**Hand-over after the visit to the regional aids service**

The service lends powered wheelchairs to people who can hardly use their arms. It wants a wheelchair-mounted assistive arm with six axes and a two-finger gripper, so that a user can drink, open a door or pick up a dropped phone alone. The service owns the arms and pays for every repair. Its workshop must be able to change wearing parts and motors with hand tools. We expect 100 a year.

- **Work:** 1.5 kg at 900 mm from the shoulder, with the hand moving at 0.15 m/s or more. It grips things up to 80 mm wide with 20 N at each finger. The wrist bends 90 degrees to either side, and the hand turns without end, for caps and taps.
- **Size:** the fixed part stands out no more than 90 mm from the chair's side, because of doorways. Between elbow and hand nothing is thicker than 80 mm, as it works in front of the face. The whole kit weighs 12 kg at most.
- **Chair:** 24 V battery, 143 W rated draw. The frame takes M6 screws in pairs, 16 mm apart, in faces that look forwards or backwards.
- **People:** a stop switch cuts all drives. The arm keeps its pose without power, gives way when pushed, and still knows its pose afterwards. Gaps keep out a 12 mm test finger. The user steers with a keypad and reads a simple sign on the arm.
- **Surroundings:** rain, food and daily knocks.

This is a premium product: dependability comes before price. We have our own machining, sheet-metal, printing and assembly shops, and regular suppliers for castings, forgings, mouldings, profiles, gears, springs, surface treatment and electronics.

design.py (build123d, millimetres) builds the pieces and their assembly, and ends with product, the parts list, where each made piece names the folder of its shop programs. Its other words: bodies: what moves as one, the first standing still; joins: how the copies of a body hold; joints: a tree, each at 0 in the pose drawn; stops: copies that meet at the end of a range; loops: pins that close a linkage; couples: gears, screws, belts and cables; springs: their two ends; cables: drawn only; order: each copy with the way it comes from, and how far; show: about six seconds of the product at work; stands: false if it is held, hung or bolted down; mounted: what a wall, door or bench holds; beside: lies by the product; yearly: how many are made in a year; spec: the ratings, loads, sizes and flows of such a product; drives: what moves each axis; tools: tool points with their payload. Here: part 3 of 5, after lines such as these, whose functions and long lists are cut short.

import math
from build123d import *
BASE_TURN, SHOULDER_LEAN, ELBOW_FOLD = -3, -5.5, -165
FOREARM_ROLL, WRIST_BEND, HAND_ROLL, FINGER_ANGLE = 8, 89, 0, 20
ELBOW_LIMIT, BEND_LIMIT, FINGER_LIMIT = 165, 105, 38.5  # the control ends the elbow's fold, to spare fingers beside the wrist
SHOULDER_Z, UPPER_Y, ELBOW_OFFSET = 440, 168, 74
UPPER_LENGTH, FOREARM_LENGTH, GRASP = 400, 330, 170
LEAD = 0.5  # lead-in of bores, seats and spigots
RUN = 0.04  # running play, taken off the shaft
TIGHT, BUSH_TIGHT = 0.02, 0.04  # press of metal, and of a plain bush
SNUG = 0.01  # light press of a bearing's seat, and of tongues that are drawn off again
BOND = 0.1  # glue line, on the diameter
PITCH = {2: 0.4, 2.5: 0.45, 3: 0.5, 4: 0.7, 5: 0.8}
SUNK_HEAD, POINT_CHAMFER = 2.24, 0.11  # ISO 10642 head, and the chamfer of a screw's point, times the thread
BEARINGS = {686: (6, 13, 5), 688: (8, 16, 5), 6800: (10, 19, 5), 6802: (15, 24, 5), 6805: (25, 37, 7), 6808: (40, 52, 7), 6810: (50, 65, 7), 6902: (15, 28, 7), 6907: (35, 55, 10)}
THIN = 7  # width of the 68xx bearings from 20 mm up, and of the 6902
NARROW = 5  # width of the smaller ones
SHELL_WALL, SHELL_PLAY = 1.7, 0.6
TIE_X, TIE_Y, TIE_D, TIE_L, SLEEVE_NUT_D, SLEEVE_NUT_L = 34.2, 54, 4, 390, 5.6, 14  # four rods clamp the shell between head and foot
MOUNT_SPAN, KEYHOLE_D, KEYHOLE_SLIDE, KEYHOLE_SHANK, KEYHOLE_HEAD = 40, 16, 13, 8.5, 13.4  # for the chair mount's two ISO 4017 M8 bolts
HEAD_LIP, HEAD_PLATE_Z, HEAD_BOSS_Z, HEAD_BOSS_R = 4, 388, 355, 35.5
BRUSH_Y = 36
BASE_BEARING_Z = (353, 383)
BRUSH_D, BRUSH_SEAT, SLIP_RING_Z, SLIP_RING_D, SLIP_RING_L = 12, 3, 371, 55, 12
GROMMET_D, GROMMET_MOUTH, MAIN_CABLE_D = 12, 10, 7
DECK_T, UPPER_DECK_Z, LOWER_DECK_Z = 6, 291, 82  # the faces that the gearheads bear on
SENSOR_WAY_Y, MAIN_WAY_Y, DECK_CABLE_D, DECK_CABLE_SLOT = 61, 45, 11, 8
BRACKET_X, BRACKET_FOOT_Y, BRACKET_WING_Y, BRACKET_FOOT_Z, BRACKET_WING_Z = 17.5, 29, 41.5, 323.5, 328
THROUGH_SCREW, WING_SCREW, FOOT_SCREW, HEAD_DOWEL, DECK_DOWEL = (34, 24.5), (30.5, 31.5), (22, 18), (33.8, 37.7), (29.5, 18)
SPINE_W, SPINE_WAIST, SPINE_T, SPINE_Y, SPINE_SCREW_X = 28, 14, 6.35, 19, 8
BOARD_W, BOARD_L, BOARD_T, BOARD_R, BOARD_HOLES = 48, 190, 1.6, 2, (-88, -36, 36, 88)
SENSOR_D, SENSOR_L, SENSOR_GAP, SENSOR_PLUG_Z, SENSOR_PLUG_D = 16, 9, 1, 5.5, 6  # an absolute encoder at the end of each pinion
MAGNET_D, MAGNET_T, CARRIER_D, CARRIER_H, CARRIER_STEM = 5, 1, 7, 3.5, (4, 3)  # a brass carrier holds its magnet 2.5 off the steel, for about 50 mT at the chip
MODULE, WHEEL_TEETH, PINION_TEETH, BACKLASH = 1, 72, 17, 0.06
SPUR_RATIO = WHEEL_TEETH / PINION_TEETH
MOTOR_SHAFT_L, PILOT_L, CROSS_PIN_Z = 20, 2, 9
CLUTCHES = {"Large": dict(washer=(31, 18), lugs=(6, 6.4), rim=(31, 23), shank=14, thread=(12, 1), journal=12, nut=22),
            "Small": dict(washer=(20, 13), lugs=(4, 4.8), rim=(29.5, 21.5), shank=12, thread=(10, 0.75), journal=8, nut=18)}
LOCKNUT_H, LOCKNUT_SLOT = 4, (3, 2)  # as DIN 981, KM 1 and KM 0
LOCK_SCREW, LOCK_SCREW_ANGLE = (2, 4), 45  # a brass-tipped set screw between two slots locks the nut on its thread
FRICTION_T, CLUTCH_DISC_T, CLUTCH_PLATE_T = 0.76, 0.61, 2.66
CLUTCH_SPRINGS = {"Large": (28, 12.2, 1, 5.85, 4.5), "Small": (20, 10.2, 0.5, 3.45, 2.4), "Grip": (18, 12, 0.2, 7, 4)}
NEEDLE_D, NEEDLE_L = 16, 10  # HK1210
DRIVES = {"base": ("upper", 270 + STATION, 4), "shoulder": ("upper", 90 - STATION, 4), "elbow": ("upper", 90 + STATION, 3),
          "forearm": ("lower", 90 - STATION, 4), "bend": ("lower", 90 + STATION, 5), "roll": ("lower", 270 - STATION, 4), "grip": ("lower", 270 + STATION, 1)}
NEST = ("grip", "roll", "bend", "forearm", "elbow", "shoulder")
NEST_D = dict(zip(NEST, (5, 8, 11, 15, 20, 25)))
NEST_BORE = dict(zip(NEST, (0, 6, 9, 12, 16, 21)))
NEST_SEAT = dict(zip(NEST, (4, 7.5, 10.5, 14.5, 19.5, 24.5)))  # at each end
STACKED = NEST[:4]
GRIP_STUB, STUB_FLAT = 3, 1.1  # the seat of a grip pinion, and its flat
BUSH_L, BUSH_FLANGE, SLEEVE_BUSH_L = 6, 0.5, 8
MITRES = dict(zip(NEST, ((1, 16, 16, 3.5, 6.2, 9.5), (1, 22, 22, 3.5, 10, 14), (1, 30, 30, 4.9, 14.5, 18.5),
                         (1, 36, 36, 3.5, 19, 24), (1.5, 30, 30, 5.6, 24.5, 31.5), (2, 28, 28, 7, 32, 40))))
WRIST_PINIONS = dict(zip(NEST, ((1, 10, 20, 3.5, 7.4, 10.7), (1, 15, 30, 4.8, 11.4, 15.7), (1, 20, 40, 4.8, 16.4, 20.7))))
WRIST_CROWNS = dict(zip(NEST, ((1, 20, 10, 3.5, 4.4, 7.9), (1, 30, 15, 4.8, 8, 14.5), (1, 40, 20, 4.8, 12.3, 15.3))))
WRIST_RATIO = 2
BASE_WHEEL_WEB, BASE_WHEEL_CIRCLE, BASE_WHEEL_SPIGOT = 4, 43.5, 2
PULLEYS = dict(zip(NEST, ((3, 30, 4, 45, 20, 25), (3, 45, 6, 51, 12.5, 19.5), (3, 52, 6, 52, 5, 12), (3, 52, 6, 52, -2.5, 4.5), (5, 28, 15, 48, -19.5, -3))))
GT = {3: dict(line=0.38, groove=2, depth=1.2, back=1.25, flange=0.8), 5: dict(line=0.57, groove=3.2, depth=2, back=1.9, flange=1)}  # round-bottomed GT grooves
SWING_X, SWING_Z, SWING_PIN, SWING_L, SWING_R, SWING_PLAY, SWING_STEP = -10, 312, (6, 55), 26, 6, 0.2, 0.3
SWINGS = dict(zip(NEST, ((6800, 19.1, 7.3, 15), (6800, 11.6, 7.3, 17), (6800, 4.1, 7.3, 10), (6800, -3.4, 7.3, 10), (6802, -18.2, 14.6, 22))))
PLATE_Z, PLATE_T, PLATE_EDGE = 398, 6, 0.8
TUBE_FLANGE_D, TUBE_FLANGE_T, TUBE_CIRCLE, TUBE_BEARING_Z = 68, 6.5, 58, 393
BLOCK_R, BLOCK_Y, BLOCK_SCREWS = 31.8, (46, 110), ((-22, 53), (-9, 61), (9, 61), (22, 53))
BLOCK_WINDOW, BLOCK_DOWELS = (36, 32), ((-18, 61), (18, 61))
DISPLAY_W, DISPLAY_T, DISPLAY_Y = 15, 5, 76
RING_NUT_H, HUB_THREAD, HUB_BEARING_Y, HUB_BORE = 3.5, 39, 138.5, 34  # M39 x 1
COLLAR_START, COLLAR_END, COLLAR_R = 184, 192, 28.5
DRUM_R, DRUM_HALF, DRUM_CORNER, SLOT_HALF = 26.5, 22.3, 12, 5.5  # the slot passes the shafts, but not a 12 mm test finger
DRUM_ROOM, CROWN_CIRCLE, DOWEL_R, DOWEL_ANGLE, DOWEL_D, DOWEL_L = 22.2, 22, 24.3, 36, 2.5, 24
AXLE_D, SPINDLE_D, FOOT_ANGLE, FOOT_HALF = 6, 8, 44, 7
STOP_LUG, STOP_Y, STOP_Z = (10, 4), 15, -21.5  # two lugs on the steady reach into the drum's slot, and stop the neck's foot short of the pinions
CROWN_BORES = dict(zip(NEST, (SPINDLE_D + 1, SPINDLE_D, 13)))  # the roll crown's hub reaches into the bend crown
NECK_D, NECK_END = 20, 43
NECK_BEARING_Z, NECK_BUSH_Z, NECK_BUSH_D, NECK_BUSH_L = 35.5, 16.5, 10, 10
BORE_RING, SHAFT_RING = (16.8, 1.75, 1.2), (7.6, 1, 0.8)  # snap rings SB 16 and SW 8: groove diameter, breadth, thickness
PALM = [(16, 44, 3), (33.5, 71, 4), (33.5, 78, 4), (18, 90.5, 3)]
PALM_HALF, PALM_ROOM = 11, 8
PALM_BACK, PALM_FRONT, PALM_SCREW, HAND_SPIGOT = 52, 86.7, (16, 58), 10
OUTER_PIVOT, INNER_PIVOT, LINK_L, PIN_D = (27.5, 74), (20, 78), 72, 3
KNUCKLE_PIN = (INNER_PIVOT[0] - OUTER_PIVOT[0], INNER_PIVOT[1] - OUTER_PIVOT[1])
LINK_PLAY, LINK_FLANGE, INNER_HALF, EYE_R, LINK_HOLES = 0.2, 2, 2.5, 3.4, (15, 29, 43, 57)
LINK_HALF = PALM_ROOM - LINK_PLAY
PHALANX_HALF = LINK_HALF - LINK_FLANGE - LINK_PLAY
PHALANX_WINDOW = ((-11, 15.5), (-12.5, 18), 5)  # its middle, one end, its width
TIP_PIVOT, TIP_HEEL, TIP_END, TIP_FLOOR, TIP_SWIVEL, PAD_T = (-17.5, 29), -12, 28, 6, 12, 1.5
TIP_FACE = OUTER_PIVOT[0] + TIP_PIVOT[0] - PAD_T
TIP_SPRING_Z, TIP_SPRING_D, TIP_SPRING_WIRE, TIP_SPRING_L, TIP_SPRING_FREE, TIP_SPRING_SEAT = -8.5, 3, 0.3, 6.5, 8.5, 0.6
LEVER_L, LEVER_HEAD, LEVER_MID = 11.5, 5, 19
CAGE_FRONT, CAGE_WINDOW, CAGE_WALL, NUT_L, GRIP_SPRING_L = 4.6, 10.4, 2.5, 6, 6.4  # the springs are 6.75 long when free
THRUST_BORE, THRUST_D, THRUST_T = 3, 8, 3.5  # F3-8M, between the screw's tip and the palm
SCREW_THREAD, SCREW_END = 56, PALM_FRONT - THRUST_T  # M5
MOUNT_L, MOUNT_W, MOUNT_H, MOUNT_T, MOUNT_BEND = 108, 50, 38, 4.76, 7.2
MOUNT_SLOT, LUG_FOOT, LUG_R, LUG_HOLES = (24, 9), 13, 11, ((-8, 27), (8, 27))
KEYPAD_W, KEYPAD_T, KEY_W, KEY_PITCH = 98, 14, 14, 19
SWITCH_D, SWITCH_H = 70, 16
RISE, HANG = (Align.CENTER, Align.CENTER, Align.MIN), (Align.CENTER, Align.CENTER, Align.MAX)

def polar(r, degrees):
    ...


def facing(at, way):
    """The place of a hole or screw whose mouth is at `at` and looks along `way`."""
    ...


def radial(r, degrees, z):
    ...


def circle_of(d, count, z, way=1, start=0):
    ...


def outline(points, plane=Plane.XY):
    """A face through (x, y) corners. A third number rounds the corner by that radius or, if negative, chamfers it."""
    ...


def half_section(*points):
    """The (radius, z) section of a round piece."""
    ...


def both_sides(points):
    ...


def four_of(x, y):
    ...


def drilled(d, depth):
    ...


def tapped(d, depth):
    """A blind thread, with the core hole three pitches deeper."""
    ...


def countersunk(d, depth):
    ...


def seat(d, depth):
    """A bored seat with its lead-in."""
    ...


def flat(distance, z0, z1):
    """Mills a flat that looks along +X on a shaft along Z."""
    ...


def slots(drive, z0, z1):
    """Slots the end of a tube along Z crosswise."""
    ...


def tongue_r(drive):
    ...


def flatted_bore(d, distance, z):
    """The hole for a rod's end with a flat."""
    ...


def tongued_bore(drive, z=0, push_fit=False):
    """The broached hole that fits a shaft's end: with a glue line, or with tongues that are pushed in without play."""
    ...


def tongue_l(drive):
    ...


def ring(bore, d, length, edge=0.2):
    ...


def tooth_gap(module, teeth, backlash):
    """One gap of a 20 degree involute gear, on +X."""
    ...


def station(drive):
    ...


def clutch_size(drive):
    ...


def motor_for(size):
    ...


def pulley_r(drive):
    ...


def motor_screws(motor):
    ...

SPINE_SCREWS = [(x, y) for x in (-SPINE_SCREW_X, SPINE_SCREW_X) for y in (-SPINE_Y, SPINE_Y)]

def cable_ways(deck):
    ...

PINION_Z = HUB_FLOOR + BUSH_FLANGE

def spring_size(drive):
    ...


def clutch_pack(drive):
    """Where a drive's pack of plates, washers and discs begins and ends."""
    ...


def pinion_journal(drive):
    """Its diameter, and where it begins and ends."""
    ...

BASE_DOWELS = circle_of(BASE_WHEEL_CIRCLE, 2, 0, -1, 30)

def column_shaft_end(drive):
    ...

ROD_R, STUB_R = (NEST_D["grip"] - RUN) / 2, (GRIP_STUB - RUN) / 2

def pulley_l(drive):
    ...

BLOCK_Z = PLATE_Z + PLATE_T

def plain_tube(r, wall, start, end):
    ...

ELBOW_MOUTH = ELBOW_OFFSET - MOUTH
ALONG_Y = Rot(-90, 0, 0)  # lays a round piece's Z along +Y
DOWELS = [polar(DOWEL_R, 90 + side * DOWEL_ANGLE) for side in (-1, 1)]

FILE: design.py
def make_neck():
    """Its foot is pinned between the drum halves; z is the roll axis. A bush right behind the pinion takes the tooth force, and a snap ring holds the bearing in."""
    ring_z = NECK_BEARING_Z + NARROW
    with BuildPart() as part:
        with BuildSketch(Plane.YZ) as side:
            Circle(DRUM_R)
            with Locations((0, DRUM_R)):
                Rectangle(NECK_D, 8, align=(Align.CENTER, Align.MAX))
            Circle(DRUM_ROOM, mode=Mode.SUBTRACT)
            Polygon((0, 0), polar(2 * DRUM_R, 90 - FOOT_ANGLE), polar(2 * DRUM_R, 90 + FOOT_ANGLE), align=None, mode=Mode.INTERSECT)
            with PolarLocations(-STOP_Z, 2, BEND_LIMIT - 90, 360 - 2 * BEND_LIMIT, endpoint=True):  # flats that land squarely on the steady's lugs
                Rectangle(DRUM_R, 2 * DRUM_R, align=(Align.MIN, Align.CENTER), mode=Mode.SUBTRACT)
            with Locations((0, NECK_BUSH_Z)):
                Rectangle(2 * FOOT_HALF, DRUM_ROOM - NECK_BUSH_Z + 1, align=(Align.CENTER, Align.MIN))
            fillet([v for v in side.vertices() if abs(abs(v.X) - FOOT_HALF) < 0.01 and v.Y > NECK_BUSH_Z + 1], 1.7)
        extrude(amount=FOOT_HALF, both=True)
        with Locations((0, 0, DRUM_R)):
            Cylinder(NECK_D / 2, NECK_END - DRUM_R, align=RISE)
        with Locations((0, 0, NECK_END)):
            seat(BEARINGS[688][1] - SNUG, NECK_END - NECK_BEARING_Z)
            drilled(BEARINGS[688][1] - 2, NECK_END - DRUM_R - 2)
            drilled(NECK_BUSH_D, NECK_END - NECK_BUSH_Z)
        with Locations((0, 0, ring_z)):
            Cylinder(BORE_RING[0] / 2, BORE_RING[2] + 0.1, align=RISE, mode=Mode.SUBTRACT)
        with Locations(*[facing((FOOT_HALF, *p), (1, 0, 0)) for p in DOWELS]):
            drilled(DOWEL_D, 2 * FOOT_HALF)
    return part.part


# ================================================================ hand; its plates lie in XZ
PALM_SCREWS = [facing((side * PALM_SCREW[0], PALM_HALF, PALM_SCREW[1]), (0, 1, 0)) for side in (-1, 1)]
PALM_PINS = [(side * x, z) for side in (-1, 1) for x, z in (OUTER_PIVOT, INNER_PIVOT)]
HAND_SCREW_Z = (PALM[0][1] + PALM_BACK) / 2
CAGE_REAR = CAGE_FRONT + NUT_L + GRIP_SPRING_L


def plan(points, y):
    return outline(points, Plane.XZ.offset(-y))


def pin_places(points, y):
    return [facing((x, y, z), (0, 1, 0)) for x, z in points]


def make_hand_shaft():
    (start, shoulder), r, bore = WRIST_PINIONS["roll"][4:], NEST_D["roll"] / 2, NEST_BORE["roll"] / 2
    seat_r, back, collar = (NEST_SEAT["roll"] - RUN) / 2, PALM[0][1], NECK_BEARING_Z + NARROW
    groove, groove_r = NECK_BEARING_Z - SHAFT_RING[2] - 0.1, SHAFT_RING[0] / 2
    with BuildPart() as part:
        revolve(half_section((bore, start, -0.15), (seat_r, start, -0.2), (seat_r, shoulder), (r - RUN / 2, shoulder), (r - RUN / 2, groove), (groove_r, groove),
                             (groove_r, NECK_BEARING_Z), (r, NECK_BEARING_Z), (r, collar), (5.3, collar), (5.3, back),
                             (HAND_SPIGOT / 2 - RUN / 2, back), (HAND_SPIGOT / 2 - RUN / 2, PALM_BACK, -0.3), (bore, PALM_BACK, -0.15)), Axis.Z)
        slots("roll", start, shoulder)
        flat(HAND_SPIGOT / 2 - 0.6, back + 1, PALM_BACK - 1)
    return part.part


def make_grip_screw():
    """Greased; its tip takes the gripping thrust through a ball bearing."""
    (start, shoulder), r, clip, tip = WRIST_PINIONS["grip"][4:], NEST_D["grip"] / 2, PALM_BACK + BUSH_FLANGE, (THRUST_BORE - RUN) / 2
    with BuildPart() as part:
        revolve(half_section((0, start), (STUB_R, start, -0.2), (STUB_R, shoulder), (r - RUN / 2, shoulder), (r - RUN / 2, clip), (2, clip),
                             (2, clip + 0.75), (r - RUN / 2, clip + 0.75), (r - RUN / 2, SCREW_THREAD), (r, SCREW_THREAD), (r, SCREW_END, -LEAD),
                             (tip, SCREW_END), (tip, PALM_FRONT - 0.3, -0.2), (0, PALM_FRONT - 0.3)), Axis.Z)
        flat(STUB_FLAT, start, shoulder)
    return part.part


def make_palm():
    room = [(9, PALM_BACK, 2.5), (9, 62, 2), (14, 66, 2.5), (40, 66), (40, 95), (11.5, 95), (11.5, PALM_FRONT)]
    with BuildPart() as part:
        extrude(plan(both_sides(PALM), -PALM_HALF), PALM_HALF + PALM_ROOM, dir=(0, 1, 0))
        extrude(plan(both_sides(room), -PALM_ROOM), 2 * PALM_HALF, dir=(0, 1, 0), mode=Mode.SUBTRACT)
        with Locations(facing((0, 0, PALM[0][1]), (0, 0, -1))):
            drilled(HAND_SPIGOT, PALM_BACK - PALM[0][1] + 1)
        with Locations(radial(22, 0, HAND_SCREW_Z)):
            drilled(4, 22 - HAND_SPIGOT / 2 + 1)
        with Locations(*pin_places(PALM_PINS, -PALM_ROOM)):
            drilled(PIN_D - TIGHT, PALM_HALF - PALM_ROOM)
        with Locations(*[place * Pos(0, 0, PALM_ROOM - PALM_HALF) for place in PALM_SCREWS]):
            tapped(3, 8)
    return part.part


def make_palm_cover():
    with BuildPart() as part:
        extrude(plan(both_sides(PALM), PALM_ROOM), PALM_HALF - PALM_ROOM, dir=(0, 1, 0))
        with Locations(*pin_places(PALM_PINS, PALM_HALF)):
            drilled(PIN_D, PALM_HALF - PALM_ROOM)
        with Locations(*PALM_SCREWS):
            countersunk(3, PALM_HALF - PALM_ROOM)
    return part.part


def make_grip_cage():
    """z = 0 is the middle of the notches that swing the inner links."""
    notch, side, rear = LEVER_HEAD / 2 + 0.04, CAGE_WINDOW / 2 + 2.3, -CAGE_REAR - CAGE_WALL
    edge = [(side, rear, 1), (side, -CAGE_FRONT, 1.7), (11.2, -CAGE_FRONT, 0.5), (11.2, -notch, 0.5), (5.6, -notch, 2), (5.6, notch, 2), (11.2, notch, 0.5), (11.2, CAGE_FRONT, 0.5)]
    with BuildPart() as part:
        extrude(plan(both_sides(edge), -LINK_HALF), 2 * LINK_HALF, dir=(0, 1, 0))
        extrude(plan(both_sides([(CAGE_WINDOW / 2, -CAGE_REAR, 1.7), (CAGE_WINDOW / 2, -CAGE_FRONT, 1.7)]), 0), PALM_HALF, both=True, mode=Mode.SUBTRACT)
        with Locations((0, 0, CAGE_FRONT)):
            drilled(5.2, CAGE_FRONT - rear)
            drilled(THRUST_D + 0.5, THRUST_T)
        with Locations((0, 0, CAGE_FRONT - THRUST_T)):  # the drill's point
            Cone(0, (THRUST_D + 0.5) / 2, 0.3 * (THRUST_D + 0.5), align=HANG, mode=Mode.SUBTRACT)
    return part.part


def make_grip_nut():
    half = CAGE_WINDOW / 2 - 0.1
    with BuildPart() as part:
        extrude(plan(both_sides([(half, 0, 0.5), (half, NUT_L, 1.8)]), 0), 6, both=True)
        with Locations((0, 0, NUT_L)):
            drilled(NEST_D["grip"], NUT_L)
    return part.part


def make_outer_link():
    """A channel that covers the inner link; it turns about the origin and points along Z."""
    back = 5.5
    flange = [(-3.5, -4, 3.4), (back, -4, 4), (back, LINK_L + 4.5, 4), (-14.5, LINK_L + 4.5, 5), (-14.5, 17, 3), (-3.5, 8.5, 3.5)]
    with BuildPart() as part:
        extrude(plan(flange, 0), LINK_HALF, both=True)
        with Locations((back - 2, 0, -10)):
            Box(30, 2 * (LINK_HALF - LINK_FLANGE), LINK_L + 20, align=(Align.MAX, Align.CENTER, Align.MIN), mode=Mode.SUBTRACT)
        with Locations((0, 0, LINK_L - 3)):
            Box(30, 2 * (LINK_HALF - LINK_FLANGE), 20, align=RISE, mode=Mode.SUBTRACT)
        with Locations(*pin_places([(0, 0), (0, LINK_L)], LINK_HALF)):
            drilled(PIN_D + 0.03, 2 * LINK_HALF)
    return part.part


def make_inner_link():
    """A bell crank: its short arm is as wide as the cage, in whose notch the round head lies."""
    head = polar(LEVER_L, 180 + LEVER_MID)
    with BuildPart() as part:
        with BuildSketch(Plane.XZ) as side:
            SlotCenterPoint((0, LINK_L / 2), (0, 0), 2 * EYE_R)
            SlotCenterPoint((head[0] / 2, head[1] / 2), head, 3)
            with Locations(head):
                Circle(LEVER_HEAD / 2)
            fillet([v for v in side.vertices() if v.X < -1 and v.Y < 1.5 and min(abs(math.hypot(v.X, v.Y) - EYE_R), abs(v.X + EYE_R)) < 0.01 and abs(v.Y) > 0.01], 1.7)
        extrude(amount=LINK_HALF, both=True)
        with Locations((0, 0, EYE_R)), GridLocations(0, 2 * INNER_HALF + LINK_HALF, 1, 2):
            Box(4 * EYE_R, LINK_HALF, LINK_L + 1, align=RISE, mode=Mode.SUBTRACT)
        with Locations(*pin_places([(0, 0), (0, LINK_L)], LINK_HALF)):
            drilled(PIN_D + 0.03, 2 * LINK_HALF)
        with Locations(*[radial(EYE_R, 0, z) for z in LINK_HOLES]):
            drilled(3, 2 * EYE_R)
    return part.part


def make_phalanx():
    """Couples the two links, so that it stays parallel. Its nose and the slope behind it are the tip's two stops."""
    (x, z), (kx, kz) = TIP_PIVOT, KNUCKLE_PIN
    floor, slope = x - TIP_FLOOR, math.tan(math.radians(TIP_SWIVEL))
    crest = z - TIP_FLOOR * math.tan(math.radians(TIP_SWIVEL / 2))
    edge = [(EYE_R, -5.2, EYE_R), (EYE_R, 3, 6), (x + 1, z + 6.5, 2), (floor, z + 6.5, 0.5), (floor, crest, TIP_FLOOR + 14), (floor + 11 * slope, crest - 11, 1), (kx - 2.6, kz - 2.8, 3)]
    with BuildPart() as part:
        extrude(plan(edge, 0), PHALANX_HALF, both=True)
        with BuildSketch(Plane.XZ):
            SlotCenterPoint(*PHALANX_WINDOW)
        extrude(amount=PHALANX_HALF, both=True, mode=Mode.SUBTRACT)
        with Locations((0, 0, kz + EYE_R + 0.6)):
            Box(50, 2 * (INNER_HALF + 0.1), 20, align=HANG, mode=Mode.SUBTRACT)
        with Locations(*pin_places([(0, 0), KNUCKLE_PIN, TIP_PIVOT], PHALANX_HALF)):
            drilled(PIN_D - TIGHT, 2 * PHALANX_HALF)
        with Locations(facing((floor, 0, z + TIP_SPRING_Z), (-1, 0, 0))):
            drilled(TIP_SPRING_D + 0.4, TIP_SPRING_L - TIP_SPRING_SEAT)
    return part.part


def make_fingertip():
    """Swivels about the origin; its face looks along -X."""
    with BuildPart() as part:
        extrude(plan([(-TIP_FACE, TIP_HEEL, 0.5), (-2, TIP_HEEL, 2), (5.5, -1, 4), (2 - TIP_FACE, TIP_END, 1), (-TIP_FACE, TIP_END, 0.5)], 0), LINK_HALF, both=True)
        extrude(outline([(-PHALANX_HALF - LINK_PLAY, TIP_HEEL - 1), (PHALANX_HALF + LINK_PLAY, TIP_HEEL - 1), (PHALANX_HALF + LINK_PLAY, 10, 2.5),
                         (-PHALANX_HALF - LINK_PLAY, 10, 2.5)], Plane.YZ.offset(-TIP_FLOOR)), 15, dir=(1, 0, 0), mode=Mode.SUBTRACT)
        with Locations(*pin_places([(0, 0)], LINK_HALF)):
            drilled(PIN_D + 0.03, 2 * LINK_HALF)
        with Locations(facing((-TIP_FLOOR, 0, TIP_SPRING_Z), (1, 0, 0))):
            drilled(TIP_SPRING_D + 0.4, TIP_SPRING_SEAT)
    return part.part


PAD_W, PAD_L = 2 * LINK_HALF - 0.6, TIP_END - TIP_HEEL - 1


def make_pad():
    with BuildPart() as part:
        with BuildSketch():
            RectangleRounded(PAD_L, PAD_W, 2)
        extrude(amount=PAD_T)
    return part.part

def make_tip_spring():
    with BuildPart() as part:
        extrude(*plain_tube(TIP_SPRING_D / 2, TIP_SPRING_WIRE, 0, TIP_SPRING_L))
    return part.part


# ================================================================ beside the arm
def mount_lug(plane=Plane.XY, foot=0):
    """An upright of the chair mount, from `foot` to its rounded top."""
    with BuildSketch(plane) as sketch:
        add(outline(both_sides([(MOUNT_W / 2, foot), (MOUNT_W / 2, LUG_FOOT), (LUG_R + 1, MOUNT_H, LUG_R)])))
        with Locations(*LUG_HOLES):
            Circle(3.3, mode=Mode.SUBTRACT)  # for M6
    return sketch.sketch


def mount_slots():
    with BuildSketch() as sketch:
        with GridLocations(MOUNT_SPAN / 2, 0, 3, 1):
            SlotOverall(*MOUNT_SLOT, rotation=90)
    return sketch.sketch


def make_chair_mount():
    """A channel that bolts under the foot plate through its slots, and to the chair's frame through its uprights."""
    half, inner = MOUNT_L / 2, MOUNT_L / 2 - MOUNT_T
    with BuildPart() as part:
        extrude(outline(both_sides([(inner, MOUNT_T, MOUNT_BEND), (inner, MOUNT_H), (half, MOUNT_H), (half, 0, MOUNT_BEND + MOUNT_T)]), Plane.XZ), MOUNT_W / 2, both=True)
        extrude(mount_lug(Plane.YZ), MOUNT_L, both=True, mode=Mode.INTERSECT)
        extrude(mount_slots(), MOUNT_T, mode=Mode.SUBTRACT)
    return part.part


# ================================================================ bought parts
def bevel_gear(sizes, bore, tongues=None, tooth_first=False):
    """A stock straight bevel gear with stub teeth, rebored and turned to a cup, and broached for the shaft named by `tongues`. The apex is the origin, and a gap, or a tooth, lies on +X."""
    module, teeth, mate, face, front, back = sizes
    cone = math.atan2(teeth, mate)
    reach = module * teeth / 2 / math.sin(cone)
    inner = 1 - face / reach

    def at(height, share):
        return share * (reach * math.sin(cone) + height * module * math.cos(cone)), share * (reach * math.cos(cone) - height * module * math.sin(cone))

    toe, heel = at(-1.5, inner), at(-1.5, 1)
    web, hub = min(max(front + 3, heel[1]), back), bore / 2 + 2.2
    rear = [(heel[0], web), (hub, web), (hub, back)] if hub < heel[0] - 0.3 and web < back - 0.3 else [(heel[0], back)]
    back_cone = Plane((0, 0, reach / math.cos(cone)), x_dir=(math.cos(cone), 0, -math.sin(cone)), z_dir=(math.sin(cone), 0, math.cos(cone)))
    gap = back_cone * tooth_gap(module, teeth / math.cos(cone), 0.1 * module).face().outer_wire()
    cutter = Solid.make_loft([Wire(scale(gap, share, about=(0, 0, 0)).edges()) for share in (inner - 0.05, 1.05)], True)
    step = [(bore / 2, front + tongue_l(tongues)), (tongue_r(tongues), front + tongue_l(tongues)), (tongue_r(tongues), front)] if tongues else [(bore / 2, front)]
    with BuildPart() as part:
        revolve(half_section(*step, (toe[0], front), toe, at(0.85, inner), at(0.85, 1), heel, *rear, (bore / 2, back, -0.15)), Axis.Z)
        if tongues:
            extrude(tongued_bore(tongues, front), tongue_l(tongues), dir=(0, 0, 1), mode=Mode.SUBTRACT)
        with PolarLocations(0, teeth, 180 / teeth * tooth_first):
            add(cutter, mode=Mode.SUBTRACT)
    return part.part


def mitre_gear(drive):
    return bevel_gear(MITRES[drive], NEST_SEAT[drive], tongues=drive)


def wrist_pinion(drive):
    """It slides on and is bonded, with tongues or a flat for the torque, so that no press fit strains its rim."""
    sizes = WRIST_PINIONS[drive]
    if drive != "grip":
        return bevel_gear(sizes, NEST_SEAT[drive], drive, tooth_first=True)
    with BuildPart() as part:
        add(bevel_gear(sizes, 1.5, tooth_first=True))
        extrude(flatted_bore(GRIP_STUB, STUB_FLAT, sizes[4]), sizes[5] - sizes[4], dir=(0, 0, 1), mode=Mode.SUBTRACT)
    return part.part


CROWN_SCREWS = [polar(CROWN_CIRCLE / 2, 120 * k) for k in range(3)]


def wrist_crown(drive):
    gear = bevel_gear(WRIST_CROWNS[drive], CROWN_BORES[drive])
    with BuildPart() as part:
        add(gear)
        if drive == "bend":
            with Locations(*[(*p, WRIST_CROWNS[drive][5]) for p in CROWN_SCREWS]):
                drilled(3, 4)
    return part.part


def bush(d):
    """Flanged polymer bush; the shank points to -z."""
    shank = (d + 1 + BUSH_TIGHT) / 2
    with BuildPart() as part:
        revolve(half_section((d / 2, BUSH_FLANGE - 0.05), (d / 2, BUSH_FLANGE - BUSH_L), (shank, BUSH_FLANGE - BUSH_L, -0.2), (shank, 0),
                             (d / 2 + 1.5, 0), (d / 2 + 1.5, BUSH_FLANGE - 0.05)), Axis.Z)
    return part.part


def sleeve_bush(d):
    """Polymer bush without a flange, so that tongues pass over it."""
    return ring(d, d + 1 + BUSH_TIGHT, SLEEVE_BUSH_L, 0.1)


def washer(bore, d, thickness):
    with BuildPart() as part:
        extrude(*plain_tube(d / 2, (d - bore - BOND) / 2, 0, thickness))
    return part.part


def thrust_washer(d):
    return washer(d, d + 3, BUSH_FLANGE - 0.05)


def bearing(number, rings):
    """A shielded or sealed deep-groove bearing: its "inner" ring, its "outer" ring, or "both" as one piece. The balls are a bead on the outer ring, in the inner ring's groove."""
    bore, d, width = BEARINGS[number]
    split_r, shield = (bore + 0.32 * (d - bore)) / 2, d / 2 - 0.16 * (d - bore)
    inner = [(split_r, 0), (bore / 2, 0, -0.15), (bore / 2, width, -0.15), (split_r, width)]
    outer = [(shield, width - 0.3), (shield, width), (d / 2, width, -0.3), (d / 2, 0, -0.3), (shield, 0), (shield, 0.3)]
    gap = split_r + (0.05 if rings == "outer" else 0)
    outer, race = [(gap, width - 0.3), *outer, (gap, 0.3)], [(gap, 0.35 * width), (gap - 0.1 * width, width / 2), (gap, 0.65 * width)]
    with BuildPart() as part:
        revolve(half_section(*{"inner": inner + race[::-1], "outer": outer + race, "both": inner + outer}[rings]), Axis.Z)
    return part.part


def screw(kind, d, length):
    """ISO 4762 "cap", ISO 7380 "button", ISO 10642 "sunk" or ISO 4026 "set" screw."""
    r, key = d / 2, {2: 1.3, 3: 2, 4: 2.5, 5: 3}[d]
    top, key, head = {"cap": (d, key + 0.5, [(r, 0), (0.75 * d + 0.5, 0), (0.75 * d + 0.5, d, -0.1 * d)]),
                      "button": (0.55 * d, key, [(r, 0), (0.95 * d, 0), (0.95 * d, 0.1 * d), (0.72 * d, 0.38 * d), (0.42 * d, 0.55 * d)]),
                      "sunk": (0, key, [(r, -(SUNK_HEAD - 1) * r), (SUNK_HEAD * r, 0)]),
                      "set": (0, r, [(r, 0)])}[kind]
    with BuildPart() as part:
        revolve(half_section((0, -length), (r, -length, -POINT_CHAMFER * d), *head, (0, top)), Axis.Z)
        with BuildSketch(Plane.XY.offset(top)):
            RegularPolygon(key / 2, 6, major_radius=False)
        extrude(amount=-0.42 * d, mode=Mode.SUBTRACT)
    return part.part


def dowel(d, length):
    with BuildPart() as part:
        revolve(half_section((0, 0), (d / 2, 0, -0.3), (d / 2, length, -0.3), (0, length)), Axis.Z)
    return part.part


def cross_pin(motor):
    return dowel(motor["pin"][0] + 2 * TIGHT, motor["pin"][1])


def sleeve_nut():
    """Countersunk, with a hexagon socket; its thread points to -z."""
    r, head = SLEEVE_NUT_D / 2, SUNK_HEAD * TIE_D / 2
    with BuildPart() as part:
        revolve(half_section((0, 0), (head, 0), (r, r - head), (r, -SLEEVE_NUT_L, -0.3), (TIE_D / 2, -SLEEVE_NUT_L), (TIE_D / 2, -3.5), (0, -3.5)), Axis.Z)
        with BuildSketch():
            RegularPolygon(1.5, 6, major_radius=False)
        extrude(amount=-2, mode=Mode.SUBTRACT)
    return part.part


def snap_ring(bore, breadth, thickness, gap):
    with BuildPart() as part:
        with BuildSketch():
            Circle(bore / 2 + breadth)
            Circle(bore / 2, mode=Mode.SUBTRACT)
            Rectangle(bore, gap, align=(Align.MIN, Align.CENTER), mode=Mode.SUBTRACT)
        extrude(amount=thickness)
    return part.part


def e_clip(groove, d, thickness):
    """It is open toward +X."""
    r = groove / 2
    mouth = [(0, 0.85 * r), (0.6 * r, 0.85 * r), (2.5 * r, 1.15 * r)]
    with BuildPart() as part:
        with BuildSketch():
            Circle(d / 2)
            Circle(r, mode=Mode.SUBTRACT)
            Polygon(*[(x, -y) for x, y in mouth], *mouth[::-1], align=None, mode=Mode.SUBTRACT)
        extrude(amount=thickness)
    return part.part


def disc_springs(bore, d, height, count, thickness):
    """A stack of disc springs as it is pressed, with an outer edge at z = 0."""
    rise = (height - thickness) / count
    radii = [(bore / 2 if k % 2 else d / 2, k * rise) for k in range(count + 1)]
    with BuildPart() as part:
        for (r0, z0), (r1, z1) in zip(radii, radii[1:]):
            flat0, flat1 = r0 + math.copysign(0.4, r1 - r0), r1 + math.copysign(0.4, r0 - r1)
            revolve(half_section((r0, z0), (flat0, z0), (flat1, z1), (r1, z1), (r1, z1 + thickness), (flat1, z1 + thickness), (flat0, z0 + thickness), (r0, z0 + thickness)), Axis.Z)
    return part.part


def clutch_spring(size):
    d, bore, thickness, _, height = CLUTCH_SPRINGS[size]
    return ring(bore, d, height) if size == "Grip" else disc_springs(bore, d, height, 3, thickness)


def hub_bush(motor):
    return ring(motor["pilot"] - 2, motor["pilot"] + BUSH_TIGHT, DECK_T - PILOT_L)


def motor_length(motor):
    return sum(motor[k][1] for k in ("gear", "motor", "encoder"))


def motor_case(motor):
    (gear_d, gear_l), (motor_d, motor_l), (encoder_d, _), end = motor["gear"], motor["motor"], motor["encoder"], -motor_length(motor)
    bore, pilot = motor["shaft"] / 2 + 0.02, motor["pilot"] / 2 - 0.01
    with BuildPart() as part:
        revolve(half_section((0, end), (encoder_d / 2, end, -1), (encoder_d / 2, -gear_l - motor_l), (motor_d / 2, -gear_l - motor_l, -LEAD), (motor_d / 2, -gear_l),
                             (gear_d / 2, -gear_l, -1), (gear_d / 2, 0, -0.3), (pilot, 0), (pilot, PILOT_L, -0.3), (bore, PILOT_L), (bore, -10), (0, -10)), Axis.Z)
        with Locations(*motor_screws(motor)):
            drilled(3, 6)
    return part.part


def motor_shaft(motor):
    r = (motor["shaft"] - RUN) / 2
    with BuildPart() as part:
        revolve(half_section((0, -9.9), (r, -9.9), (r, MOTOR_SHAFT_L, -LEAD), (0, MOTOR_SHAFT_L)), Axis.Z)
        with Locations(radial(motor["shaft"] / 2, 0, CROSS_PIN_Z)):
            drilled(motor["pin"][0], motor["shaft"])
    return part.part


def belt(drive):
    pitch, _, width = PULLEYS[drive][:3]
    roller = BEARINGS[SWINGS[drive][0]][1] / 2 + GT[pitch]["back"]
    roller_x, roller_z = [a + b for a, b in zip((SWING_X, SWING_Z), polar(SWING_L, 90 - SWINGS[drive][3]))]

    def loop(grow):
        r, small = pulley_r(drive) + grow, roller - grow
        touches = []
        for z, way in ((0, 1), (UPPER_LENGTH, -1)):
            angle = math.degrees(math.atan2(roller_z - z, roller_x) + way * math.acos((r + small) / math.hypot(roller_x, roller_z - z)))
            touches.append([Vector(0, z) + Vector(*polar(r, angle)), Vector(roller_x, roller_z) - Vector(*polar(small, angle))])
        (a, b), (d, c) = touches
        with BuildSketch(Plane.XZ) as sketch:
            with BuildLine():
                Line((r, 0), (r, UPPER_LENGTH))
                ThreePointArc((r, UPPER_LENGTH), (0, UPPER_LENGTH + r), d)
                Line(d, c)
                ThreePointArc(c, (roller_x + small, roller_z), b)
                Line(b, a)
                ThreePointArc(a, (0, -r), (r, 0))
            make_face()
        return sketch.sketch

    with BuildPart() as part:
        extrude(loop(GT[pitch]["back"]), width, dir=(0, 1, 0))
        extrude(loop(0), width, dir=(0, 1, 0), mode=Mode.SUBTRACT)
    return part.part


def round_part(*points):
    with BuildPart() as part:
        revolve(half_section(*points), Axis.Z)
    return part.part


def pose_encoder():
    """It looks at its magnet from z = 0."""
    return dowel(SENSOR_D - BOND, SENSOR_L)


def brush_holder():
    tip, r = SLIP_RING_D / 2 - BRUSH_Y + 0.02, (BRUSH_D - BOND) / 2
    return round_part((0, tip), (4, tip), (4, -BRUSH_SEAT), (r, -BRUSH_SEAT, -LEAD), (r, 4, -1), (0, 4))


def grommet():
    bore, r, lip = MAIN_CABLE_D / 2, GROMMET_D / 2, -SHELL_WALL - 0.5
    return round_part((bore, lip - 2), (r + 0.8, lip - 2, -0.5), (r + 0.8, lip), (r, lip), (r, 0), (r + 2, 0), (r + 2, 3), (r, 4), (bore + 1, 22), (bore, 22))


def deck_grommet():
    r = DECK_CABLE_D / 2
    return round_part((r - 1, -1, 0.5), (r + 0.7, -1, -0.4), (r + 0.7, 0), (r, 0), (r, DECK_T), (r + 0.7, DECK_T), (r + 0.7, DECK_T + 1, -0.4), (r - 1, DECK_T + 1, 0.5))


def display():
    with BuildPart() as part:
        Box(DISPLAY_W, DISPLAY_W, DISPLAY_T, align=RISE)
        with Locations((0, 0, DISPLAY_T)):
            with GridLocations(2.4, 1.8, 5, 7):
                drilled(1.2, 0.1)
    return part.part


def keypad():
    with BuildPart() as part:
        with BuildSketch():
            RectangleRounded(KEYPAD_W, KEYPAD_W, 5)
        extrude(amount=KEYPAD_T)
        chamfer(part.edges().group_by(Axis.Z)[-1], 1.5)
        with BuildSketch(Plane.XY.offset(KEYPAD_T)):
            with GridLocations(KEY_PITCH, KEY_PITCH, 4, 4):
                RectangleRounded(KEY_W, KEY_W, 2)
        extrude(amount=2)
    return part.part


def stop_switch():
    r = SWITCH_D / 2
    return round_part((0, 0), (r - 1, 0), (r - 1, 7), (r, 7), (r, SWITCH_H - 2, 6), (r / 2, SWITCH_H), (0, SWITCH_H))


def d_sub():
    """A 15-way D-sub in its hood; the cable leaves along +X."""
    with BuildPart() as part:
        extrude(outline([(-20, -20, 2), (-6, -20, 3), (20, -7, 2), (20, 7, 2), (-6, 20, 3), (-20, 20, 2)]), 15, dir=(0, 0, 1))
        extrude(outline([(-12.6, 3.5, 2), (12.6, 3.5, 2), (11.2, 11.5, 2), (-11.2, 11.5, 2)], Plane.YZ.offset(-20)), 6, dir=(-1, 0, 0))
    return part.part


def fuse_holder():
    with BuildPart() as part:
        Box(30, 16, 12, align=RISE)
        fillet(part.edges().filter_by(Axis.X), 3)
    return part.part


def ring_terminal():
    with BuildPart() as part:
        with BuildSketch():
            Circle(6)
            Rectangle(14, 5, align=(Align.MIN, Align.CENTER))
            Circle(3.2, mode=Mode.SUBTRACT)
        extrude(amount=1)
        with Locations((10, 0, 3)):
            Cylinder(3, 12, rotation=(0, 90, 0), align=RISE)
    return part.part


def hexagon_screw(d, length):
    """ISO 4017; it stands on its head."""
    across, head = {6: (10, 4), 8: (13, 5.3)}[d]
    with BuildPart() as part:
        with BuildSketch():
            RegularPolygon(across / 2, 6, major_radius=False)
        extrude(amount=head)
        with Locations((0, 0, head)):
            Cylinder(d / 2, length, align=RISE)
        chamfer(part.edges().group_by(Axis.Z)[-1], POINT_CHAMFER * d)
    return part.part


def flange_nut():
    """M8; its flange spans the mount's slots."""
    with BuildPart() as part:
        with BuildSketch():
            RegularPolygon(6.5, 6, major_radius=False)
        extrude(amount=8)
        Cylinder(8.9, 1.5, align=RISE)
        with Locations((0, 0, 8)):
            drilled(8, 8)
    return part.part


WORLD = Location()
TURRET = Rot(0, 0, BASE_TURN)
APEX = TURRET * Pos(0, 0, SHOULDER_Z)
SHOULDER = APEX * Rot(0, SHOULDER_LEAN, 0)
UPPER = SHOULDER * Pos(0, UPPER_Y, 0)
ELBOW = UPPER * Pos(0, -ELBOW_OFFSET, UPPER_LENGTH)
FOREARM = ELBOW * Rot(0, ELBOW_FOLD, 0)
FORK = FOREARM * Pos(0, 0, FOREARM_LENGTH) * Rot(0, 0, FOREARM_ROLL)
DRUM = FORK * Rot(WRIST_BEND, 0, 0)
HAND = DRUM * Rot(0, 0, HAND_ROLL)
OVER = Rot(180, 0, 0)
X, Y, Z = (1, 0, 0), (0, 1, 0), (0, 0, 1)


def point(frame, at=(0, 0, 0)):
    return tuple(round(v, 4) for v in (frame * Pos(*at)).position)


def way(frame, axis=Z, sign=1):
    return tuple(round(sign * v, 6) for v in (frame * Pos(*axis)).position - frame.position)


def aimed(axis, gap):
    """The place of a bevel gear on `axis` that turns a tooth gap toward `gap`."""
    return Location(Plane((0, 0, 0), x_dir=gap, z_dir=axis))


def cage_z(angle):
    return INNER_PIVOT[1] + LEVER_L * math.sin(math.radians(angle - LEVER_MID))


# ================================================================ where each copy goes, what holds it, and in which order
PLACES, BODIES, JOINS, JOINTS, COUPLES, LOOPS, SPRINGS, STOPS = {}, {"column": []}, [], [], [], [], [], []
SCREW_KINDS = {"cap": ("Cap screw", "ISO4762"), "button": ("Button screw", "ISO7380"), "sunk": ("Sunk screw", "ISO10642"), "set": ("Set screw", "ISO4026")}
SCREWS = {}


def place(piece, body, location, join=None, how="press"):
    """Places one more copy of a piece, and gives its name."""
    PLACES.setdefault(piece, []).append(location)
    name = f"{piece}-{len(PLACES[piece])}"
    BODIES.setdefault(body, []).append(name)
    if join:
        JOINS.append([name, join, how])
    return name


def put(names, frame=None, sign=1, travel=30, axis=Z):
    step = {"put": [names] if isinstance(names, str) else list(names)}
    return {**step, "from": way(frame, axis, sign), "travel": travel} if frame is not None else step


def aside(name, steps, frame, sign, travel, axis=Z):
    """Builds a group on the bench, then brings it in."""
    return [{"group": name, "steps": steps}, put("@" + name, frame, sign, travel, axis)]


def screws(kind, d, length, body, locations, travel=None):
    """Places screws, and gives one step for each direction that they come from. Screws and nuts go in with medium thread locker."""
    piece, steps = f"{SCREW_KINDS[kind][0]} M{d}x{length}", {}
    SCREWS[piece] = f"{SCREW_KINDS[kind][1]} M{d}x{length}"
    for location in locations:
        steps.setdefault(way(location), put([], location, 1, travel or length + 2))["put"].append(place(piece, body, location))
    return list(steps.values())


def set_screws(d, length, body, frame, flat_r, z, angles, travel=None):
    return screws("set", d, length, body, [frame * radial(flat_r + length, angle, z) for angle in angles], travel)


def pin_at(d, length, body, location, join):
    return place(f"Pin {d}x{length}", body, location, join)


def ball_bearing(number, location, housing, shaft, shaft_join="press"):
    """housing and shaft are (body, copy). A shaft that has to slide through is fixed with retaining compound; one that is drawn out for service is only greased, and has no join."""
    return [place(f"Bearing {number} outer ring", housing[0], location, housing[1]), place(f"Bearing {number} inner ring", shaft[0], location, shaft_join and shaft[1], shaft_join)]


def inner_d(drive):
    return NEST_D[NEST[NEST.index(drive) - 1]]


def bushes(drive, body, tube, frame, start=None, end=None, travel=BUSH_L + 2):
    """Presses the bushes for the next smaller shaft into a tube's ends, after the hubs, whose tongues could not pass their flanges."""
    if drive == "grip":
        return []
    piece = f"Bush {inner_d(drive)}"
    ends = [frame * Pos(0, 0, z) * turn for z, turn in ((start, OVER), (end, WORLD)) if z is not None]
    return [put(place(piece, body, at, tube), at, 1, travel) for at in ends]


def end_bush(drive, body, tube, frame, end):
    """A tube whose wheel or pulley comes off again has a greased bush without a flange at that end, pressed in on the bench."""
    if drive not in STACKED[1:]:
        return []
    return [put(place(f"Sleeve bush {inner_d(drive)}", body, frame * Pos(0, 0, end - SLEEVE_BUSH_L), tube), frame, 1, SLEEVE_BUSH_L + 2)]


def end_washer(drive, body, at, travel):
    """The loose washer between a drive's wheel or pulley and the next smaller shaft's."""
    return put(place(f"Thrust washer {inner_d(drive)}", body, at), at, 1, travel)


def hinge(name, on, moves, frame, axis, at=(0, 0, 0), **more):
    JOINTS.append({"name": name, "type": "hinge", "on": on, "moves": moves, "at": point(frame, at), "axis": way(frame, axis), **more})


def couple(follows, drive, ratio, between, **more):
    COUPLES.append({"follows": follows, "drive": drive, **({"ratio": ratio} if ratio else {}), "between": between, **more})


def mitre_piece(drive):
    return f"{drive.title()} mitre gear"


def mating(frame, axis, toward, sizes, turn):
    """The place of a mitre gear on `axis`, whose mate on `toward` is turned by `turn` from facing it with a gap."""
    return frame * aimed(axis, toward) * Rot(0, 0, 180 / sizes[1] - turn)


def around(value, limit):
    return [-limit - value, limit - value]


GRIP_LEAD = -PITCH[NEST_D["grip"]] / 360
GRIP_RANGE = [round((cage_z(angle) - cage_z(FINGER_ANGLE)) / GRIP_LEAD, 1) for angle in (FINGER_LIMIT, 0)]
hinge("base", "column", "turret", WORLD, Z, (0, 0, BASE_BEARING_Z[1]))
hinge("shoulder", "turret", "upper arm", APEX, Y, (0, BLOCK_Y[1], 0), range=around(SHOULDER_LEAN, 180))
hinge("elbow", "upper arm", "forearm", ELBOW, Y, (0, ELBOW_MOUTH, 0), range=around(ELBOW_FOLD, ELBOW_LIMIT))
hinge("forearm", "forearm", "fork", FOREARM, Z, (0, 0, COLLAR_START))
hinge("bend", "fork", "drum", FORK, X, range=around(WRIST_BEND, BEND_LIMIT))
hinge("roll", "drum", "hand", DRUM, Z, (0, 0, NECK_BEARING_Z))
hinge("grip", "hand", "grip screw", HAND, Z, (0, 0, NECK_END), range=GRIP_RANGE)

# the gears and pulleys of each drive, station by station
COLUMN_GEAR, TURRET_GEAR, ELBOW_GEAR, FOREARM_GEAR, TURRET_PULLEY, ELBOW_PULLEY, WHEEL, PINION, MOTOR, IN_PINION, OUT_PINION, CROWN, LANE_ENDS, BELT = ({} for _ in range(14))
COLUMN_TURN = {**dict.fromkeys(NEST, 0), "shoulder": 5 * 360 / WHEEL_TEETH}
PINION_TURN = FOREARM_ROLL - WRIST_RATIO * WRIST_BEND + 180
WRIST_TURN = {"forearm": FOREARM_ROLL, "bend": PINION_TURN - 90, "roll": PINION_TURN - 90, "grip": PINION_TURN}


def column_frame(drive):
    return APEX * OVER * Rot(0, 0, COLUMN_TURN[drive])


def turret_group():
    tube, (low, high) = place("Turret tube", "turret", TURRET), BASE_BEARING_Z
    shoulder_shaft = ("column shoulder shaft", "Column shoulder shaft-1")
    steps = [put(tube),
             put(ball_bearing(6805, TURRET * Pos(0, 0, TUBE_BEARING_Z), ("turret", tube), shoulder_shaft, "glue"), WORLD, 1, 10),
             put(ball_bearing(6805, TURRET * Pos(0, 0, low + BASE_WHEEL_SPIGOT), ("turret", tube), shoulder_shaft, "glue"), WORLD, -1, 12),
             put([pin_at(3, 8, "turret", TURRET * Pos(0, 0, low + 5) * at, tube) for at in BASE_DOWELS], WORLD, -1, 10),
             put(ball_bearing(6810, TURRET * Pos(0, 0, high), ("column", "Column head-1"), ("turret", tube)), WORLD, -1, 40),
             put(place("Slip ring rotor", "turret", TURRET * Pos(0, 0, SLIP_RING_Z - SLIP_RING_L / 2), tube, "glue"), WORLD, -1, 30),
             put(place("Turret plate", "turret", TURRET), WORLD, 1, 10),
             *screws("sunk", 4, 12, "turret", [TURRET * p for p in circle_of(TUBE_CIRCLE, 6, BLOCK_Z)]),
             put(place("Lead cover", "turret", TURRET * Pos(0, 0, BLOCK_Z), "Turret plate-1", "glue"), WORLD, 1, 5)]
    for drive in reversed(NEST):
        body, frame = f"column {drive} shaft", column_frame(drive)
        shaft = place(body.capitalize(), body, frame)
        COLUMN_GEAR[drive] = place(mitre_piece(drive), body, frame, shaft, "glue")
        bench = [put(shaft), put(COLUMN_GEAR[drive], WORLD, 1, 20), *bushes(drive, body, shaft, frame, MITRES[drive][4]), *end_bush(drive, body, shaft, frame, column_shaft_end(drive))]
        steps += aside(body, bench, WORLD, 1, column_shaft_end(drive) + 10)
        hinge(body, "turret", body, WORLD, Z, (0, 0, high))
    # The cartridge comes down at 45 degrees, square to the six meshes, and is dowelled from below
    return [*steps, *aside("shoulder cartridge", shoulder_group(), TURRET * Rot(-45, 0, 0), 1, 70),
            put([pin_at(4, 12, "turret", TURRET * Pos(*p, PLATE_Z + 1), "Shoulder block-1") for p in BLOCK_DOWELS], WORLD, -1, 14),
            *screws("sunk", 5, 12, "turret", [TURRET * facing((*p, PLATE_Z), (0, 0, -1)) for p in BLOCK_SCREWS])]


def sleeve_group(drive, body, frame, arm_y, register):
    shaft = place(body.capitalize(), body, frame)
    register[drive] = place(mitre_piece(drive), body, frame, shaft, "glue")
    LANE_ENDS.setdefault(drive, []).append((body, shaft, frame * Pos(0, 0, arm_y)))
    steps = [put(shaft), put(register[drive], frame, -1, 20), *bushes(drive, body, shaft, frame, MITRES[drive][4]), *end_bush(drive, body, shaft, frame, arm_y + PULLEYS[drive][5])]
    return aside(body, steps, frame, -1, arm_y + 40)


def belt_bearing(pulley_at, housing, station_name):
    shaft = f"{station_name} forearm shaft"
    return put(ball_bearing(6902, pulley_at * Pos(0, 0, pulley_l("elbow") - THIN), housing, (shaft, f"{shaft.capitalize()}-1"), "glue"), pulley_at, 1, 40)


def drive_pulley_steps():
    body, shaft, frame = LANE_ENDS["elbow"][0]
    at = frame * Pos(0, 0, PULLEYS["elbow"][4])
    TURRET_PULLEY["elbow"] = name = place("Elbow drive pulley", body, at, shaft, "glue")
    return aside("elbow drive pulley", [put(name), belt_bearing(at, (body, name), "turret")], at, 1, 35)


def shoulder_group():
    frame, (front, back) = SHOULDER * ALONG_Y, BLOCK_Y
    block, hub = place("Shoulder block", "turret", TURRET), place("Shoulder hub", "upper arm", frame)
    TURRET_GEAR["shoulder"] = place(mitre_piece("shoulder"), "upper arm", frame, hub, "glue")
    steps = [put(block),
             put(ball_bearing(6808, frame * Pos(0, 0, front), ("turret", block), ("upper arm", hub)), frame, -1, 10),
             put(ball_bearing(6808, frame * Pos(0, 0, back - THIN), ("turret", block), ("upper arm", hub)), frame, 1, 10),
             put(hub, frame, 1, 85),
             put(place("Hub nut", "upper arm", frame * Pos(0, 0, front) * OVER), frame, -1, 20),
             put(TURRET_GEAR["shoulder"], frame, -1, 20), *bushes("shoulder", "upper arm", hub, frame, MITRES["shoulder"][4]),
             put(ball_bearing(6805, frame * Pos(0, 0, HUB_BEARING_Y), ("upper arm", hub), ("turret elbow shaft", "Elbow drive pulley-1"), "glue"), frame, 1, 30)]
    for drive in reversed(NEST[:5]):
        steps += sleeve_group(drive, f"turret {drive} shaft", mating(APEX, Y, (0, 0, -1), MITRES[drive], 90), UPPER_Y, TURRET_GEAR)
        if drive == "elbow":
            steps += drive_pulley_steps()
        hinge(f"turret {drive} shaft", "turret", f"turret {drive} shaft", APEX, Y, (0, back, 0))
    return steps


DECKS = {"upper": Pos(0, 0, UPPER_DECK_Z), "lower": Pos(0, 0, LOWER_DECK_Z) * Rot(0, 180, 0)}
BOARD_Z = (UPPER_DECK_Z + LOWER_DECK_Z) / 2
BOARDS = {"Driver board": Location(Plane((SPINE_W / 2, 0, BOARD_Z), x_dir=Y, z_dir=X)), "Control board": Location(Plane((-SPINE_W / 2, 0, BOARD_Z), x_dir=(0, -1, 0), z_dir=(-1, 0, 0)))}


def drives_on(deck):
    return [drive for drive in DRIVES if DRIVES[drive][0] == deck]


def motor_of(drive):
    return motor_for(clutch_size(drive))


def drive_frame(drive):
    """On the gearhead's face, with Z along its shaft and X toward the nearer wall."""
    deck, (x, y) = DRIVES[drive][0], station(drive)
    return Location(Plane((x, y, point(DECKS[deck])[2]), x_dir=(math.copysign(1, x), 0, 0), z_dir=way(DECKS[deck])))


def sensor_frame(drive):
    return drive_frame(drive) * Pos(0, 0, pinion_journal(drive)[2] + CARRIER_H + SENSOR_GAP)


def encoders(deck, housing):
    return put([place("Pose encoder", "column", sensor_frame(drive), housing, "glue") for drive in drives_on(deck)], WORLD, -1, 35)


def deck_group(deck):
    frame = DECKS[deck]
    plate = place(f"{deck.title()} deck", "column", frame)
    steps = [put(plate), put([place("Deck grommet", "column", frame * Pos(0, y, 0), plate, "snap") for y in cable_ways(deck)], frame, 1, 10),
             put([place(f"{clutch_size(drive)} hub bush", "column", drive_frame(drive) * Pos(0, 0, PILOT_L), plate) for drive in drives_on(deck)], frame, 1, 10)]
    for drive in drives_on(deck):
        kind, at = spring_size(drive), drive_frame(drive)
        MOTOR[drive] = [place(f"{kind} gear motor", "column", at), place(f"{kind} gear motor shaft", f"{drive} motor", at)]
        steps += [put(MOTOR[drive], at, -1, 25), *screws("sunk", 3, 10, "column", [at * Pos(*p, DECK_T) for p in motor_screws(motor_of(drive))])]
    return steps


def clutch_group(drive):
    """The pack is greased and built on the pinion, then dropped into the hub. It is set on the finished arm, by the torque at its joint."""
    (_, bearing_angle, washers), at, size, motor = DRIVES[drive], drive_frame(drive), clutch_size(drive), motor_of(drive)
    driver, driven, kind = f"{drive} motor", f"{drive} pinion", "Large {}" if size == "Large" else "{}"
    spin = bearing_angle + 180 + 180 / PINION_TEETH + (bearing_angle - BASE_TURN) * SPUR_RATIO
    turned = Location(Plane(point(at), x_dir=(*polar(1, spin), 0), z_dir=way(at)))
    PINION[drive] = shaft = place(f"{drive.title()} pinion", driven, turned)
    pack, z = [], clutch_pack(drive)[1]
    for k in range(2 * washers + 1):
        piece, thickness = ("friction washer", FRICTION_T) if k % 2 else ("clutch disc", CLUTCH_DISC_T) if 0 < k < 2 * washers else ("clutch plate", CLUTCH_PLATE_T)
        z -= thickness
        pack.append(place(kind.format(piece).capitalize(), driver if k % 2 else driven, (at if k % 2 else turned) * Pos(0, 0, z)))
    pack += [place(f"{spring_size(drive)} clutch spring", driven, turned * Pos(0, 0, z) * OVER), place(kind.format("clutch nut").capitalize(), driven, turned * Pos(0, 0, PINION_Z))]
    lock = turned * radial(CLUTCHES[size]["thread"][0] / 2 + LOCK_SCREW[1], LOCK_SCREW_ANGLE, PINION_Z + LOCKNUT_H / 2)
    middle = point(at, (0, 0, PINION_Z + BUSH_L / 2))
    if drive == "base":  # its pinion stays in mesh, and the motor slips behind it
        hinge(driven, "column", driven, WORLD, Z, point(sensor_frame(drive), (0, 0, -NEEDLE_L / 2)))
        hinge("base clutch", driven, driver, WORLD, Z, middle, holds_by=pack[:2])
    else:
        hinge(driver, "column", driver, WORLD, Z, point(at))
        hinge(f"{drive} clutch", driver, driven, WORLD, Z, middle)
    hub, (pin_d, pin_l) = place(f"{size} clutch hub", driver, at), motor["pin"]
    end = turned * Pos(0, 0, pinion_journal(drive)[2])
    carrier = place("Magnet carrier", driven, end, shaft, "glue")
    bench = [put(shaft), put(carrier, at, 1, 5), put(place("Encoder magnet", driven, end * Pos(0, 0, CARRIER_H - MAGNET_T), carrier, "glue"), at, 1, 5), *[put(name, at, -1, 25) for name in pack],
             put(place("Clutch set screw", driven, lock), lock, 1, LOCK_SCREW[1] + 2), put(place(f"Bush {motor['shaft']}", driven, turned * Pos(0, 0, PINION_Z) * OVER, shaft), at, -1, BUSH_L + 2)]
    return [put(hub, at, 1, 25), put(place(kind.format("cross pin").capitalize(), driver, at * facing((-pin_l / 2, 0, CROSS_PIN_Z), X), hub), at, 1, pin_l + 2, X), *aside(driven, bench, at, 1, 25)]


def frame_group():
    steps = deck_group("upper")
    steps += [put([place("Spine", "column", Pos(0, y + SPINE_T / 2, BOARD_Z) * Rot(90, 0, 0)) for y in (-SPINE_Y, SPINE_Y)], WORLD, -1, 120),
              *screws("sunk", 3, 12, "column", [DECKS["upper"] * Pos(*p, DECK_T) for p in SPINE_SCREWS])]
    for drive in drives_on("upper"):
        steps += clutch_group(drive)
    return steps


def frame_steps():
    """The brackets are screwed to the head by their wings; the frame comes up against them, and its long screws go through them into the head. The boards follow."""
    steps, down = [], (0, 0, -1)
    for side, at in (("right", WORLD), ("left", Rot(0, 0, 180))):
        bracket = place("Deck bracket", "column", at)
        bench = [put(bracket), put([pin_at(4, 12, "column", at * Pos(*p, HEAD_BOSS_Z - 6.5), bracket) for p in four_of(*HEAD_DOWEL)[:2]], WORLD, 1, 10),
                 put(pin_at(4, 12, "column", at * Pos(*DECK_DOWEL, UPPER_DECK_Z + 0.5), bracket), WORLD, -1, 10)]
        steps += aside(f"{side} bracket", bench, WORLD, -1, 360)
    steps += [*screws("cap", 4, 35, "column", [facing((*p, BRACKET_WING_Z), down) for p in four_of(*WING_SCREW)], 360), *aside("drive frame", frame_group(), WORLD, -1, 380),
              *screws("cap", 4, 75, "column", [facing((*p, UPPER_DECK_Z), down) for p in four_of(*THROUGH_SCREW)], 360),
              *screws("cap", 4, 16, "column", [facing((*p, UPPER_DECK_Z), down) for p in four_of(*FOOT_SCREW)], UPPER_DECK_Z)]
    for name, frame in BOARDS.items():
        steps += [put(place(name, "column", frame), frame, 1, 30), *screws("button", 3, 8, "column", [frame * Pos(x, y, BOARD_T) for x in (-SPINE_Y, SPINE_Y) for y in BOARD_HOLES])]
    return steps
